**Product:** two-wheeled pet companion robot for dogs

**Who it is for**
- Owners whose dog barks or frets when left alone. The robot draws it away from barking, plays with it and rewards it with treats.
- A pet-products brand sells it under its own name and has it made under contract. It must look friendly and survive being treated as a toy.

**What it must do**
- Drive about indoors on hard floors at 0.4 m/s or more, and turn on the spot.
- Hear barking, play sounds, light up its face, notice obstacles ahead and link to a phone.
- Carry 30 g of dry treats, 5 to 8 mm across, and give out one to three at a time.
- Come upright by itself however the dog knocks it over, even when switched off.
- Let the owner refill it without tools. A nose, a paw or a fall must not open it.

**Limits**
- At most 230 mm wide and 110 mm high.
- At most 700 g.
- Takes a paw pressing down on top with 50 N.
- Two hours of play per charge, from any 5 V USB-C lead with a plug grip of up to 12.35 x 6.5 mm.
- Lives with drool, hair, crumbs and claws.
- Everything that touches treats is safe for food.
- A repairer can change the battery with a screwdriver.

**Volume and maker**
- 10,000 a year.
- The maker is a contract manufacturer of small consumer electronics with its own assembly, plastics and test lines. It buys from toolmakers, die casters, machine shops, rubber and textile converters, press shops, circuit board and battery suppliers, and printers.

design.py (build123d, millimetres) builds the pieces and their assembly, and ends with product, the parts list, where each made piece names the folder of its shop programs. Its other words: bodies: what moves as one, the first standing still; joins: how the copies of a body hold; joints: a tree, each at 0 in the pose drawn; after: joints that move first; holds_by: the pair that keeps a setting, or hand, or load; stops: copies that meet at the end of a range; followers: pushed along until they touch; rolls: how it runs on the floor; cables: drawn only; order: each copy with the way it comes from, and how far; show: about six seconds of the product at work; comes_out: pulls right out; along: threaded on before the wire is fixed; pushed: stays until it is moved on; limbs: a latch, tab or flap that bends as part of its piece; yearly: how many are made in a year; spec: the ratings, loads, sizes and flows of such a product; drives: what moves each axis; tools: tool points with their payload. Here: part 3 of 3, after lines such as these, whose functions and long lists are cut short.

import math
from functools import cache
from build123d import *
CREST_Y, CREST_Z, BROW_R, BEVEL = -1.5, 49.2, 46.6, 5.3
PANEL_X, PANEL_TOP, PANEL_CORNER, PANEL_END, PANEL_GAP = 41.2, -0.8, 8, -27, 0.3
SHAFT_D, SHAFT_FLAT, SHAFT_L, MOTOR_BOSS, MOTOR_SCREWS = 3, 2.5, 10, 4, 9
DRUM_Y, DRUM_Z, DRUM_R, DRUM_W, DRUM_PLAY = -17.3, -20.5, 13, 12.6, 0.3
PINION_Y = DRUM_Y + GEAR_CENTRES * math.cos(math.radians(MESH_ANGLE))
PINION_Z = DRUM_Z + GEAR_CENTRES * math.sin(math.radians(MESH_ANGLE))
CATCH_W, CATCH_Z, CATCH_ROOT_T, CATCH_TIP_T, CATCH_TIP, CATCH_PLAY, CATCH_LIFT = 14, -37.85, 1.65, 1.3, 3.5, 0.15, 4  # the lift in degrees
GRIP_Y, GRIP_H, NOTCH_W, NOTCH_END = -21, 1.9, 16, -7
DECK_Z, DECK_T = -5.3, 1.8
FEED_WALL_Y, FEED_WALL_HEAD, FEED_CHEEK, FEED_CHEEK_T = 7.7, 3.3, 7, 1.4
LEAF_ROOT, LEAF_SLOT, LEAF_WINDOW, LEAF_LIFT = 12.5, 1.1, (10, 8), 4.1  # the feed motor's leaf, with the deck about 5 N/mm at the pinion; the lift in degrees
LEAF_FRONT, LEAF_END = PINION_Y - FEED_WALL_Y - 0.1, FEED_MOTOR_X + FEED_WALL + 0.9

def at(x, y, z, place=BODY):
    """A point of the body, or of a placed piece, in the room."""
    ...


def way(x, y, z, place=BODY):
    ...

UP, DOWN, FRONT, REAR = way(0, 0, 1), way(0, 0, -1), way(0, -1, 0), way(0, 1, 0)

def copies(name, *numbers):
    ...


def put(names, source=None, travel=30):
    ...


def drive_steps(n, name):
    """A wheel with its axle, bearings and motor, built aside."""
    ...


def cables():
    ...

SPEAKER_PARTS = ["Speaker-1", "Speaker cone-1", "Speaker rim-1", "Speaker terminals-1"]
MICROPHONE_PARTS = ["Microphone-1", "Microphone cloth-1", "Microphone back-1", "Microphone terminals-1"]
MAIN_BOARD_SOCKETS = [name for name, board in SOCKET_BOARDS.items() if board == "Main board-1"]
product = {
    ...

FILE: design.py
    "limbs": [
        {"name": "catch", "of": "Front panel-1",
         "box": [[-CATCH_W / 2 - 0.5, PANEL_END + 0.1, CATCH_Z - GRIP_H - 0.5], [CATCH_W / 2 + 0.5, CATCH_TIP + 0.5, CATCH_Z + CATCH_ROOT_T + 0.5]],
         "at": at(0, PANEL_END, CATCH_Z + CATCH_ROOT_T / 2), "axis": [1, 0, 0], "range": [0, CATCH_LIFT]},
        {"name": "motor leaf", "of": "Frame-1", "with": ["Feed motor-1", *copies("Motor screw", 5, 6)],
         "box": [[LEAF_ROOT, LEAF_FRONT - LEAF_SLOT / 2, DECK_Z - 0.5], [LEAF_END + 0.5, PINION_Y + FEED_WALL_Y + 1.5, PINION_Z + FEED_WALL_HEAD + 0.5]],
         "at": at(LEAF_ROOT, PINION_Y, DECK_Z + DECK_T / 2), "axis": FRONT, "range": [0, LEAF_LIFT]},
    ],
    "stops": [{"joint": "drawer", "at": 0, "between": ["Hopper-1", "Frame-1"]}],
    # The pinion's 24 teeth drive the drum gear's 36: 0.075 N m and 20 rpm at the drum, and their thrust holds the drawer on its stop.
    # The vanes are alike and seal in any position, so the drum needs no index of its own: a dose is one turn of the pinion, about two treats of 8 mm,
    # after which the drum turns on a little and back, to empty a pocket that has stopped over the crest.
    "followers": [{"joint": "treat drum", "between": ["Drum gear-1", "Feed pinion-1"], "pushed": True}],
    "drives": [
        {"joint": "left wheel", "by": ["Wheel motor-1", "Wheel motor shaft-1"], "rated": 0.03, "peak": 0.12, "speed": 600},
        {"joint": "right wheel", "by": ["Wheel motor-2", "Wheel motor shaft-2"], "rated": 0.03, "peak": 0.12, "speed": 600},
        {"joint": "feed pinion", "by": ["Feed motor-1", "Feed motor shaft-1"], "rated": 0.05, "peak": 0.063, "speed": 180},  # the bridge's 0.2 A sets the peak
    ],
    "rolls": {"along": [0, -1, 0], "wheels": [["left wheel", "Tyre-1"], ["right wheel", "Tyre-2"]]},
    "tools": [{"on": "Hopper-1", "at": at(0, DRUM_Y + DRUM_R, DRUM_Z), "payload_kg": 0.03}],
    # Supply rails and what hangs on them:
    #   USB 5 V, 1.5 A: USB-C socket on the port board, through a 1.5 A resettable fuse to the IP2312 switching charger (1 A, 0.3 W of loss),
    #     which watches the cell's thermistor. While it charges, the inlet feeds the controller, which keeps the bridges asleep.
    #   Cell 3.6 V, 2.6 Ah, 2.4 A at the peak: five-pole lead to the port board, through a 2.5 A resettable fuse and a MOSFET that the power switch opens;
    #     the switch is the stop, and cuts all drives. Six-pole lead to the main board. Both leads have two 2 A contacts for each pole.
    #   Left and right wheel motor: the two bridges of the first DRV8833, limited to 0.6 A each and pulsed down to 3 V, by two-pole leads round the board's edge.
    #     The controller reads each motor's current and stops a blocked wheel; a 0.25 A resettable fuse in each lead trips within seconds if it doesn't.
    #   Feed motor: the second DRV8833, limited to 0.2 A, by a two-pole lead. The index sensor is soldered under the main board.
    #   Speaker: PAM8302A, 0.3 A, by a two-pole lead with a loop for opening the shell.
    #   3.3 V, 0.5 A (0.7 A from the cell), from an AP2112K behind an MT3608 that steps a sagging cell up to 3.8 V, from as low as 2 V: radio controller,
    #     inertial sensor, clock, and by the eight-pole lead the face board's two distance sensors, microphone, eye lamps and status lamp.
    "cables": cables(),
    "order": [
        *drive_steps(1, "left"), *drive_steps(2, "right"),
        {"group": "port unit", "steps": [
            put("Port board-1"), put(["Power switch-1", "Power switch lever-1"], UP), put(["Five-pole socket-1", "Six-pole socket-2"], UP)]},
        {"group": "face unit", "steps": [
            put("Face board-1"), put("Eight-pole socket-2", REAR), put(MICROPHONE_PARTS, FRONT), put("Microphone boot-1", FRONT),
            put("Eight-pole plug-2", REAR)]},
        {"group": "main unit", "steps": [put("Main board-1"), put(MAIN_BOARD_SOCKETS, UP), put("Index sensor-1", DOWN)]},
        {"group": "chassis", "steps": [
            put("Frame-1"), {"put": ["Feed motor-1", "Feed motor shaft-1"], "path": [[-SHAFT_L - 1, 0, 0], way(0, 0, 40)]},
            put(copies("Motor screw", 5, 6), [1, 0, 0]), {"put": ["Feed pinion-1"], "path": [[4.7, 0, 0], way(0, 0, 40)]},
            put(copies("Cell pad", 1, 2), DOWN), put("@port unit", DOWN), put(copies("Port board screw", 1, 2), DOWN),
            put("@face unit", FRONT), put(copies("Face board screw", 1, 2), FRONT)]},
        {"group": "head", "steps": [
            put("Face shell-1"),
            *[{"put": [f"{name} eye ring-1"], "path": [way(0, 1.9, 0), way(-3 * side, 2, 0), way(0, 0, -50)]} for side, name in ((-1, "Left"), (1, "Right"))],
            {"put": [*copies("Eye window", 1, 2), "Light pipe-1"], "path": [way(0, 8, 0), way(0, 0, -50)]},
            put("Speaker gasket-1", DOWN, 50), put(SPEAKER_PARTS, DOWN, 50), put("Speaker ring-1", DOWN, 50), put(copies("Speaker screw", 1, 2), DOWN, 50)]},
        {"group": "rotor", "steps": [put("Drum shaft-1"), put("Drum-1", [-1, 0, 0])]},
        {"group": "drawer", "steps": [
            put("Hopper-1"), put("Front panel-1", FRONT), put(copies("Panel screw", 1, 2, 3, 4), REAR, 60),
            put("@rotor", UP), put("Drum gear-1", [1, 0, 0]), put("Hopper lid-1", UP)]},
        put("Lower shell-1"), put("Ballast-1", UP, 60), put("Ballast-2", UP, 60), put("Top ballast-1", UP, 60),
        put(copies("Ballast washer", 1, 2), UP, 60), put(copies("Ballast screw", 1, 2), UP, 60),
        put("Cell-1", UP, 50), put("@drawer", FRONT, 70),
        put("@chassis", UP, 40), put(["Five-pole plug-1", "Six-pole plug-2"], UP, 40), put("Port plug-1", UP),
        put("@left drive", UP, 80), put("@right drive", UP, 80),
        put("@main unit", UP, 50), put(copies("Main board screw", 1, 2, 3, 4), UP, 50),
        put([name.replace("socket", "plug") for name in MAIN_BOARD_SOCKETS], UP, 40),
        put("@head", UP, 70), put(copies("Shell screw", 1, 2, 3, 4), DOWN, 80),
    ],
    "show": [
        {"move": {"roll": 220}, "seconds": 1.5},
        {"light": True, "seconds": 0.4},
        {"move": {"feed pinion": 360}, "seconds": 2},
        {"move": {"roll": 0}, "seconds": 1.5},
        {"move": {"catch": CATCH_LIFT}, "seconds": 0.2},
        {"move": {"drawer": 40}, "seconds": 0.8},
        {"move": {"drawer": 0}, "seconds": 0.8},
        {"move": {"catch": 0}, "seconds": 0.2},
    ],
    "spec": {"grams": 600, "size": [214, 100, 100], "volts": 3.6, "watts": 2, "run_hours": 2,
             "loads": [{"on": "Face shell-1", "newtons": 50, "way": [0, 0, -1], "at": at(0, CREST_Y, CREST_Z)}]},  # a dog's paw
}
